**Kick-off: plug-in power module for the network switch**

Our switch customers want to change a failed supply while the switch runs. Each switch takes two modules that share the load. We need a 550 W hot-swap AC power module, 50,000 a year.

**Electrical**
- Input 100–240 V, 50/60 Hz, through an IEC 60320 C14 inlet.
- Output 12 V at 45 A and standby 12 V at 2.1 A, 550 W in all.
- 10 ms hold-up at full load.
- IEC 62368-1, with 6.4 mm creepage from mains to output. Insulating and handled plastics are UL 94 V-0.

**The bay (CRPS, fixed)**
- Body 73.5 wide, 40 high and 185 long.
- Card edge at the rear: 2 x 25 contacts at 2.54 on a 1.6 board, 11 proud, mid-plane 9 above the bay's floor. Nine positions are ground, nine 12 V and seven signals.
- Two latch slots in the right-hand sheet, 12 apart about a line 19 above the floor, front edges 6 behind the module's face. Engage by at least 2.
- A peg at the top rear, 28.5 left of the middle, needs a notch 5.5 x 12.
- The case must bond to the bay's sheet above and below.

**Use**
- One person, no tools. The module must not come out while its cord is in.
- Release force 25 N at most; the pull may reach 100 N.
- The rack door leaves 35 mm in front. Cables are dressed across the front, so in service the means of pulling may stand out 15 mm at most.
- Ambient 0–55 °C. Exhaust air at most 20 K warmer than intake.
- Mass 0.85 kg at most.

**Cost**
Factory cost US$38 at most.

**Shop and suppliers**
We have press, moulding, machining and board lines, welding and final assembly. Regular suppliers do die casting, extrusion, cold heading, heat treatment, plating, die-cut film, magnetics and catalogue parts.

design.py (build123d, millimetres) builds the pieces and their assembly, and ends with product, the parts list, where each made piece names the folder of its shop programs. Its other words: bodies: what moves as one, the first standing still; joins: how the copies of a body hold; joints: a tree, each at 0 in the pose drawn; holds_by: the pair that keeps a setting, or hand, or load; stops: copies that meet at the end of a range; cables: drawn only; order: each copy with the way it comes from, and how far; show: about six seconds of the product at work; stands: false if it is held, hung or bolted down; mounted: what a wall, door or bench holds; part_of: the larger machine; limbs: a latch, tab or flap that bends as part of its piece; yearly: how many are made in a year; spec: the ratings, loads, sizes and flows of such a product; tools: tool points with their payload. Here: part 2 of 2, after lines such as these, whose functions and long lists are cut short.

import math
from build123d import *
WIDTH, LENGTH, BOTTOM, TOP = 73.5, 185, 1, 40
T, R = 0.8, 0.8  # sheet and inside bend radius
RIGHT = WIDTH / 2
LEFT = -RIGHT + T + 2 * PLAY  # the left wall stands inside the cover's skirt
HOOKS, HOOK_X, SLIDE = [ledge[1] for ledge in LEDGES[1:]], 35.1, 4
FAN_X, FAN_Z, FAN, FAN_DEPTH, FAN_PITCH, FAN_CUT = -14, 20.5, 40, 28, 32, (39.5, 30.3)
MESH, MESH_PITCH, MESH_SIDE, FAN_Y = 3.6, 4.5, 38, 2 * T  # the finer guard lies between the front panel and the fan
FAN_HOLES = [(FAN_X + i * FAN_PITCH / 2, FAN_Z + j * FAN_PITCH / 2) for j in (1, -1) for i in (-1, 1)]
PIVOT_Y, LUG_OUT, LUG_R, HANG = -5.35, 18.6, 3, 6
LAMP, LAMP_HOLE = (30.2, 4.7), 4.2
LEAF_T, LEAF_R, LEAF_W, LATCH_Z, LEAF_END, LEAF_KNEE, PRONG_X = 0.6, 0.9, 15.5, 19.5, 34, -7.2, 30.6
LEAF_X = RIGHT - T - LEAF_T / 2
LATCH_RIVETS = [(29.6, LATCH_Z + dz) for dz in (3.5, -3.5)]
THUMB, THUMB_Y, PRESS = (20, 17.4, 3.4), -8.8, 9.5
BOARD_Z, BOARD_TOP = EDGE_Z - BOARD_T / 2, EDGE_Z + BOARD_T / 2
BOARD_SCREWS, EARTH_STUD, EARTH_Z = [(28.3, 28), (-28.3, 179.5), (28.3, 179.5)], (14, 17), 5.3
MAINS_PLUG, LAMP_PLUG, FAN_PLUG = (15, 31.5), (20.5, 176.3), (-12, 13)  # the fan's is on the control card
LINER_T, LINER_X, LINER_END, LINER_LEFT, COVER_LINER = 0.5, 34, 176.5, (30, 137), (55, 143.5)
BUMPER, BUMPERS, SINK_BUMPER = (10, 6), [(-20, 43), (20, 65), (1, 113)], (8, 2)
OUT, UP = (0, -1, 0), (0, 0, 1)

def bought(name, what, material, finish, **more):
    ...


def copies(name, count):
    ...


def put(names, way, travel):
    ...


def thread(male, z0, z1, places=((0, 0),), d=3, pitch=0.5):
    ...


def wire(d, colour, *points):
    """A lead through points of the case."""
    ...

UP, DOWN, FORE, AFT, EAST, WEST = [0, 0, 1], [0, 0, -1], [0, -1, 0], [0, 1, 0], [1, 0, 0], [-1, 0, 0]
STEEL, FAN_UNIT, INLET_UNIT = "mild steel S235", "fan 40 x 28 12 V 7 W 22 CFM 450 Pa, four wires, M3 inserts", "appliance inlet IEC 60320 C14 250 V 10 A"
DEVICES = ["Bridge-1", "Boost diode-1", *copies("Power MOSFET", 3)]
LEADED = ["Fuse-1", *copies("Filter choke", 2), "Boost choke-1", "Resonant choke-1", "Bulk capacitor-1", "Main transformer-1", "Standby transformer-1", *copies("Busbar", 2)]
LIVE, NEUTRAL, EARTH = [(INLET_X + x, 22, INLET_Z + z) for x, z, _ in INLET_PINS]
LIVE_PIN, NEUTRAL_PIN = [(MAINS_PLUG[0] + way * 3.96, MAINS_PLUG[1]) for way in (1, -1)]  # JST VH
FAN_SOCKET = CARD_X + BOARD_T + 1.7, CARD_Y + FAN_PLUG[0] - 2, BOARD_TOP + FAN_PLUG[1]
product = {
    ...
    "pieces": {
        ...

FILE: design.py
        **bought("Case screw", "countersunk screw M3x4, thin 120 degree head, cross recess", STEEL, "zinc steel", threads=thread(True, -0.6, -4)),
        **bought("Panel rivet", "tubular rivet 2 x 3, countersunk", STEEL, "nickel", set=True),
        **bought("Latch rivet", "tubular rivet 2 x 2.8, countersunk", STEEL, "nickel", set=True),
        **bought("Spring rivet", "tubular rivet 2 x 2.2, countersunk", STEEL, "nickel", set=True),
        "Wave washer": {"bought": "DIN137 M2.5"},

        # fan, board and case screws come with a locking patch
        "Fan screw": {"bought": "ISO7045 M3x6"},
        "Board screw": {"bought": "ISO7045 M3x6"},
        "Earth screw": {"bought": "ISO7045 M4x5"},
        "Device screw": {"bought": "ISO7045 M3x8"},
        "Bumper": {"bought": "FOOT 10x6"},
        "Sink bumper": {"bought": "FOOT 8x2"},
        "Lamp": {"bought": "LED 3", "finish": "#9aa39a plastic"},
        **bought("Fan washer", "small washer ISO 7092, size 3", STEEL, "zinc steel"),
        **bought("Spring washer", "spring lock washer DIN 127 B 3", "spring steel", "zinc steel"),
        **bought("Toothed washer", "toothed lock washer DIN 6797 A 4.3", "spring steel", "zinc steel"),
        **bought("Standoff", "serrated rivet bush for 0.8 sheet, M3, 6.9 high", STEEL, "zinc steel", set=True, threads=thread(False, BOARD_Z, BOTTOM)),
        **bought("Earth bush", "serrated rivet bush for 0.8 sheet, M4, 3.5 high", STEEL, "zinc steel", set=True, threads=thread(False, EARTH_Z, BOTTOM, d=4, pitch=0.7)),
        **bought("Earth lug", "crimp ring terminal 4.3 for 1 mm2", "copper", "tin"),
        **bought("Lamp holder", "snap-in bezel for a 3 mm LED", "PA6", "#555555 plastic"),
        **bought("Fan frame", FAN_UNIT, "PBT-GF30 V0", "black plastic", grams=32, threads=thread(False, 0, 5.7, [(x - FAN_X, z - FAN_Z) for x, z in FAN_HOLES])),
        **bought("Fan rotor", FAN_UNIT, "PBT-GF30 V0", "black plastic", grams=14),
        **bought("Inlet", INLET_UNIT, "PA6-GF30 V0", "black plastic"),
        **bought("Mains pin", INLET_UNIT, "brass C260", "nickel"),
        **bought("Earth pin", INLET_UNIT, "brass C260", "nickel"),
        **bought("Solder pin", "knurled solder pin 2 x 10 with a collar, tinned", "brass C260", "tin"),
        **bought("Pin header", "right-angle pin header 2 x 12, pitch 2", "PBT-GF30 V0", "black plastic", grams=1),
        **bought("Fuse", "ceramic fuse 5 x 20 with leads, T10A H 250 V, breaks 1500 A, in a shrink sleeve", "ceramic", "black plastic", grams=2),
        **bought("Bridge", "bridge rectifier GBU 800 V 15 A, loss 5 W", "epoxy", "black plastic", grams=4),
        **bought("Boost diode", "SiC diode TO-220F 600 V 6 A, loss 2.5 W", "epoxy", "black plastic", grams=2),
        **bought("Power MOSFET", "MOSFET TO-220F 600 V 70 mOhm, loss 3 W", "epoxy", "black plastic", grams=2),
        **bought("Filter choke", "common-mode choke 2 x 4 mH 8 A on a ferrite ring, loss 1 W", "ferrite", "copper", grams=18),
        **bought("Boost choke", "toroidal choke 450 uH 8 A, 17 A peak, on two powder cores, loss 4 W", "ferrite", "copper", grams=52),
        **bought("Resonant choke", "ferrite choke 16 uH 4 A, loss 1.5 W", "ferrite", "#d9b92e plastic", grams=16),
        **bought("Bulk capacitor", "capacitor 330 uF 450 V 105 C, 25 x 40, with bent terminals for lying down", "aluminium", "#3a2620 plastic", grams=30),
        **bought("Main transformer", "ferrite transformer 16:1+1, primary 110 uH, with reinforced insulation and a taped core, loss 6 W", "ferrite", "#d9b92e plastic", grams=75),
        **bought("Standby transformer", "flyback transformer EF20 12 V 2.1 A with reinforced insulation, loss 1 W", "ferrite", "#d9b92e plastic", grams=17),
    },
    "bodies": {"case": ["Base-1"], "handle": ["Handle-1", "Grip-1"], "rotor": ["Fan rotor-1"]},
    "joins": [
        ["Thumb tab-1", "Latch leaf-1", "overmould"], ["Grip-1", "Handle-1", "overmould"],
        ["Bottom spring-1", "Base-1", "weld"], ["Front panel-1", "Base-1", "weld"],  # spot welds
        ["Label-1", "Front panel-1", "glue"], ["Cover liner-1", "Cover-1", "glue"], ["Sink bumper-1", "Heat sink-1", "glue"],
        ["Lamp holder-1", "Front panel-1", "snap"],
        ["Lamp-1", "Lamp holder-1", "press"],  # the holder's slit collet clips over the lamp
        ["Control card-1", "Pin header-1", "solder"],
        *[[c, "Base-1", "stake"] for c in (*copies("Standoff", 3), "Earth bush-1")],
        *[[c, "Front panel-1", "stake"] for c in (*copies("Pivot rivet", 2), "Panel rivet-1")],
        *[[c, "Latch leaf-1", "stake"] for c in copies("Latch rivet", 2)],
        *[[c, "Top spring-1", "stake"] for c in copies("Spring rivet", 2)],
        *[[c, "Main board-1", "glue"] for c in copies("Bumper", len(BUMPERS))],
        *[[c, "Heat sink-1", "press"] for c in copies("Solder pin", 2)],
        *[[c, "Main board-1", "solder"] for c in [*DEVICES, *LEADED, *copies("Solder pin", 2), "Pin header-1"]],
    ],
    "joints": [
        {"name": "swing", "type": "hinge", "on": "case", "moves": "handle", "at": [FAN_X, PIVOT_Y, FAN_Z], "axis": WEST, "range": [0, 168],
         "holds_by": ["Wave washer-1", "Handle-1"]},
        {"name": "fan", "type": "hinge", "on": "case", "moves": "rotor", "at": [FAN_X, FAN_Y, FAN_Z], "axis": AFT},
    ],
    "stops": [{"joint": "swing", "at": 0, "between": ["Grip-1", "Fan screw-3"]}, {"joint": "swing", "at": 168, "between": ["Grip-1", "Fan screw-1"]}],
    "limbs": [{"name": "latch", "of": "Latch leaf-1", "box": [[PRONG_X - 3, THUMB_Y - THUMB[0], -LEAF_W], [RIGHT + 4, LATCH_RIVETS[0][0] - 2, LEAF_W]],
               "at": [LEAF_X, LATCH_RIVETS[0][0] - 2, 0], "axis": DOWN, "range": [0, PRESS], "with": ["Thumb tab-1"]}],
    "cables": [
        # the inlet comes with its three leads soldered on under shrink sleeves; the earth ends in its lug, all other leads in plugs
        wire(2.2, "brown", LIVE, (21.5, 24.5, 18.5), (24, 27, 24), (24, 29, 32), (21.5, 31, 36), (*LIVE_PIN, 33), (*LIVE_PIN, BOARD_TOP + 9)),
        wire(2.2, "blue", NEUTRAL, (18, 25, 33), (13.5, 29, 36.5), (*NEUTRAL_PIN, 33), (*NEUTRAL_PIN, BOARD_TOP + 9)),
        # the earth lead lies in a loop: its lug is screwed down first, and the inlet is then lifted over the panel
        wire(2.2, "green", EARTH, (17, 25, 25.5), (22, 23, 26.5), (27.5, 23, 30), (30.5, 27, 34), (31, 33, 35), (31, 36.5, 31), (31, 34, 26.5), (31, 27, 23),
             (31, 20.5, 18), (31, 17.5, 11.5), (27.5, EARTH_STUD[1], EARTH_Z + 2.2), (EARTH_STUD[0] + 9, EARTH_STUD[1], EARTH_Z + 1.9)),
        # the fan's four leads and the lamp's two run between liner and wall, away from the mains
        *[wire(1.2, colour, (FAN_X - FAN / 2 + 3, 23, z - 9), (-33, 24, z - 8), (LEFT + T, 28, z - 6), *[(LEFT + T, y, z - 3) for y in (36, 60, 85, 110, 130, LINER_LEFT[1])],
               (-33, 140.5, z - 1), (FAN_SOCKET[0], 143, z), (*FAN_SOCKET[:2], z))
          for k, colour in enumerate(("black", "red", "yellow", "blue")) for z in [FAN_SOCKET[2] + 1.25 * (1.5 - k)]],
        *[wire(0.9, colour, (LAMP[0] + 1.25 * way, 8, LAMP[1]), (LAMP[0] + 1.25 * way, 11, LAMP[1]), *[(35.1, y, 9 - 0.6 * way) for y in (20, 26, 60, 100, 140, 165)],
               (35.1, LINER_END - 1, 13 - way), (33, 178.5, 15 - way), (LAMP_PLUG[0] + way, LAMP_PLUG[1], 22 - 2 * way), (LAMP_PLUG[0] + way, LAMP_PLUG[1], BOARD_TOP + 6))
          for way, colour in ((1, "red"), (-1, "black"))],
    ],

    "order": [
        put("Base-1", UP, 50), put("Front panel-1", FORE, 10), put("Panel rivet-1", EAST, 5),
        put("Bottom spring-1", UP, 45), put([*copies("Standoff", 3), "Earth bush-1"], UP, 10),
        {"put": ["Latch leaf-1", "Thumb tab-1"], "path": [[-4.2, 0, 0], [0, -45, 0]]},
        put(copies("Latch rivet", 2), EAST, 5),
        put("Lamp holder-1", FORE, 6), {"put": ["Lamp-1"], "path": [[0, 8, 0], [-8, 0, 0], [0, 0, 40]]},
        put("Liner-1", UP, 45),  # its walls bow in past the ledges
        # the devices sit on thermal grease
        {"group": "sink", "steps": [put("Heat sink-1", UP, 30), put(copies("Solder pin", 2), DOWN, 8), put(DEVICES, EAST, 10),
                                    put(copies("Spring washer", 5), EAST, 5), put(copies("Device screw", 5), EAST, 12), put("Sink bumper-1", UP, 5)]},
        {"group": "card", "steps": [put("Control card-1", UP, 30), put("Pin header-1", EAST, 6)]},
        {"group": "board", "steps": [put("Main board-1", UP, 10), put("@sink", UP, 35), put("@card", UP, 35), put(LEADED, UP, 35), put(copies("Bumper", len(BUMPERS)), DOWN, 5)]},
        {"put": ["@board"], "path": [[0, 0, 3], [0, 175, 0]]},
        put(copies("Board screw", 3), UP, 40),
        put("Toothed washer-1", UP, 40), put("Earth lug-1", UP, 40), put("Earth screw-1", UP, 40),
        put("Fan guard-1", UP, 45), put(["Fan frame-1", "Fan rotor-1"], UP, 45),
        put(copies("Fan washer", 4), FORE, 5), put(copies("Fan screw", 4), FORE, 12),
        {"group": "handle", "steps": [put("Handle-1", UP, 20), put("Grip-1", DOWN, 10)]},
        put("@handle", FORE, 15), put(copies("Wave washer", 2), FORE, 10),
        put("Pivot rivet-1", WEST, 5), put("Pivot rivet-2", EAST, 5),
        put(["Inlet-1", *copies("Mains pin", 2), "Earth pin-1"], UP, 35),
        {"group": "cover", "steps": [put("Cover-1", UP, 40), put("Top spring-1", DOWN, 6), put(copies("Spring rivet", 2), UP, 5), put("Cover liner-1", DOWN, 10)]},
        {"put": ["@cover"], "path": [[0, SLIDE, 0], [0, 0, 40]]},
        put("Case screw-1", UP, 6), put("Case screw-2", EAST, 6), put("Case screw-3", WEST, 6),
        put("Label-1", FORE, 10),
    ],
    "show": [
        {"light": True, "seconds": 0.5}, {"move": {"fan": 1440}, "seconds": 2, "steady": True}, {"light": False, "seconds": 0.3},
        {"move": {"swing": 90 - HANG}, "seconds": 1.2}, {"move": {"latch": PRESS}, "seconds": 0.7},
        {"move": {"latch": 0}, "seconds": 0.4}, {"move": {"swing": 0}, "seconds": 1},
    ],
    "stands": False, "mounted": ["Base-1"], "part_of": "network switch",
    "spec": {
        "size": [225, 76.5, 40], "grams": 756,  # with the earthing springs pressed flat
        "volts": 230, "watts": 550,  # it takes 100 to 240 V
        "mates": [["Base-1", "CRPS"], ["Inlet-1", "C14"], ["Front panel-1", "fan 40 seat"]],
        "swap": {"pull": FORE, "grip": "Grip-1", "release": "latch", "tools": False, "undo": []},
        "air": {"in": FORE, "watts": 50, "rise": 15}, "amps": {"Busbar-1": 45}, "live": {"Heat sink-1": 325},
        # 100 N on the swung-out handle; the fan's frame, screwed on at four corners, braces the front panel against it
        "loads": [{"on": c, "newtons": 50, "way": FORE} for c in copies("Pivot rivet", 2)],
    },
}
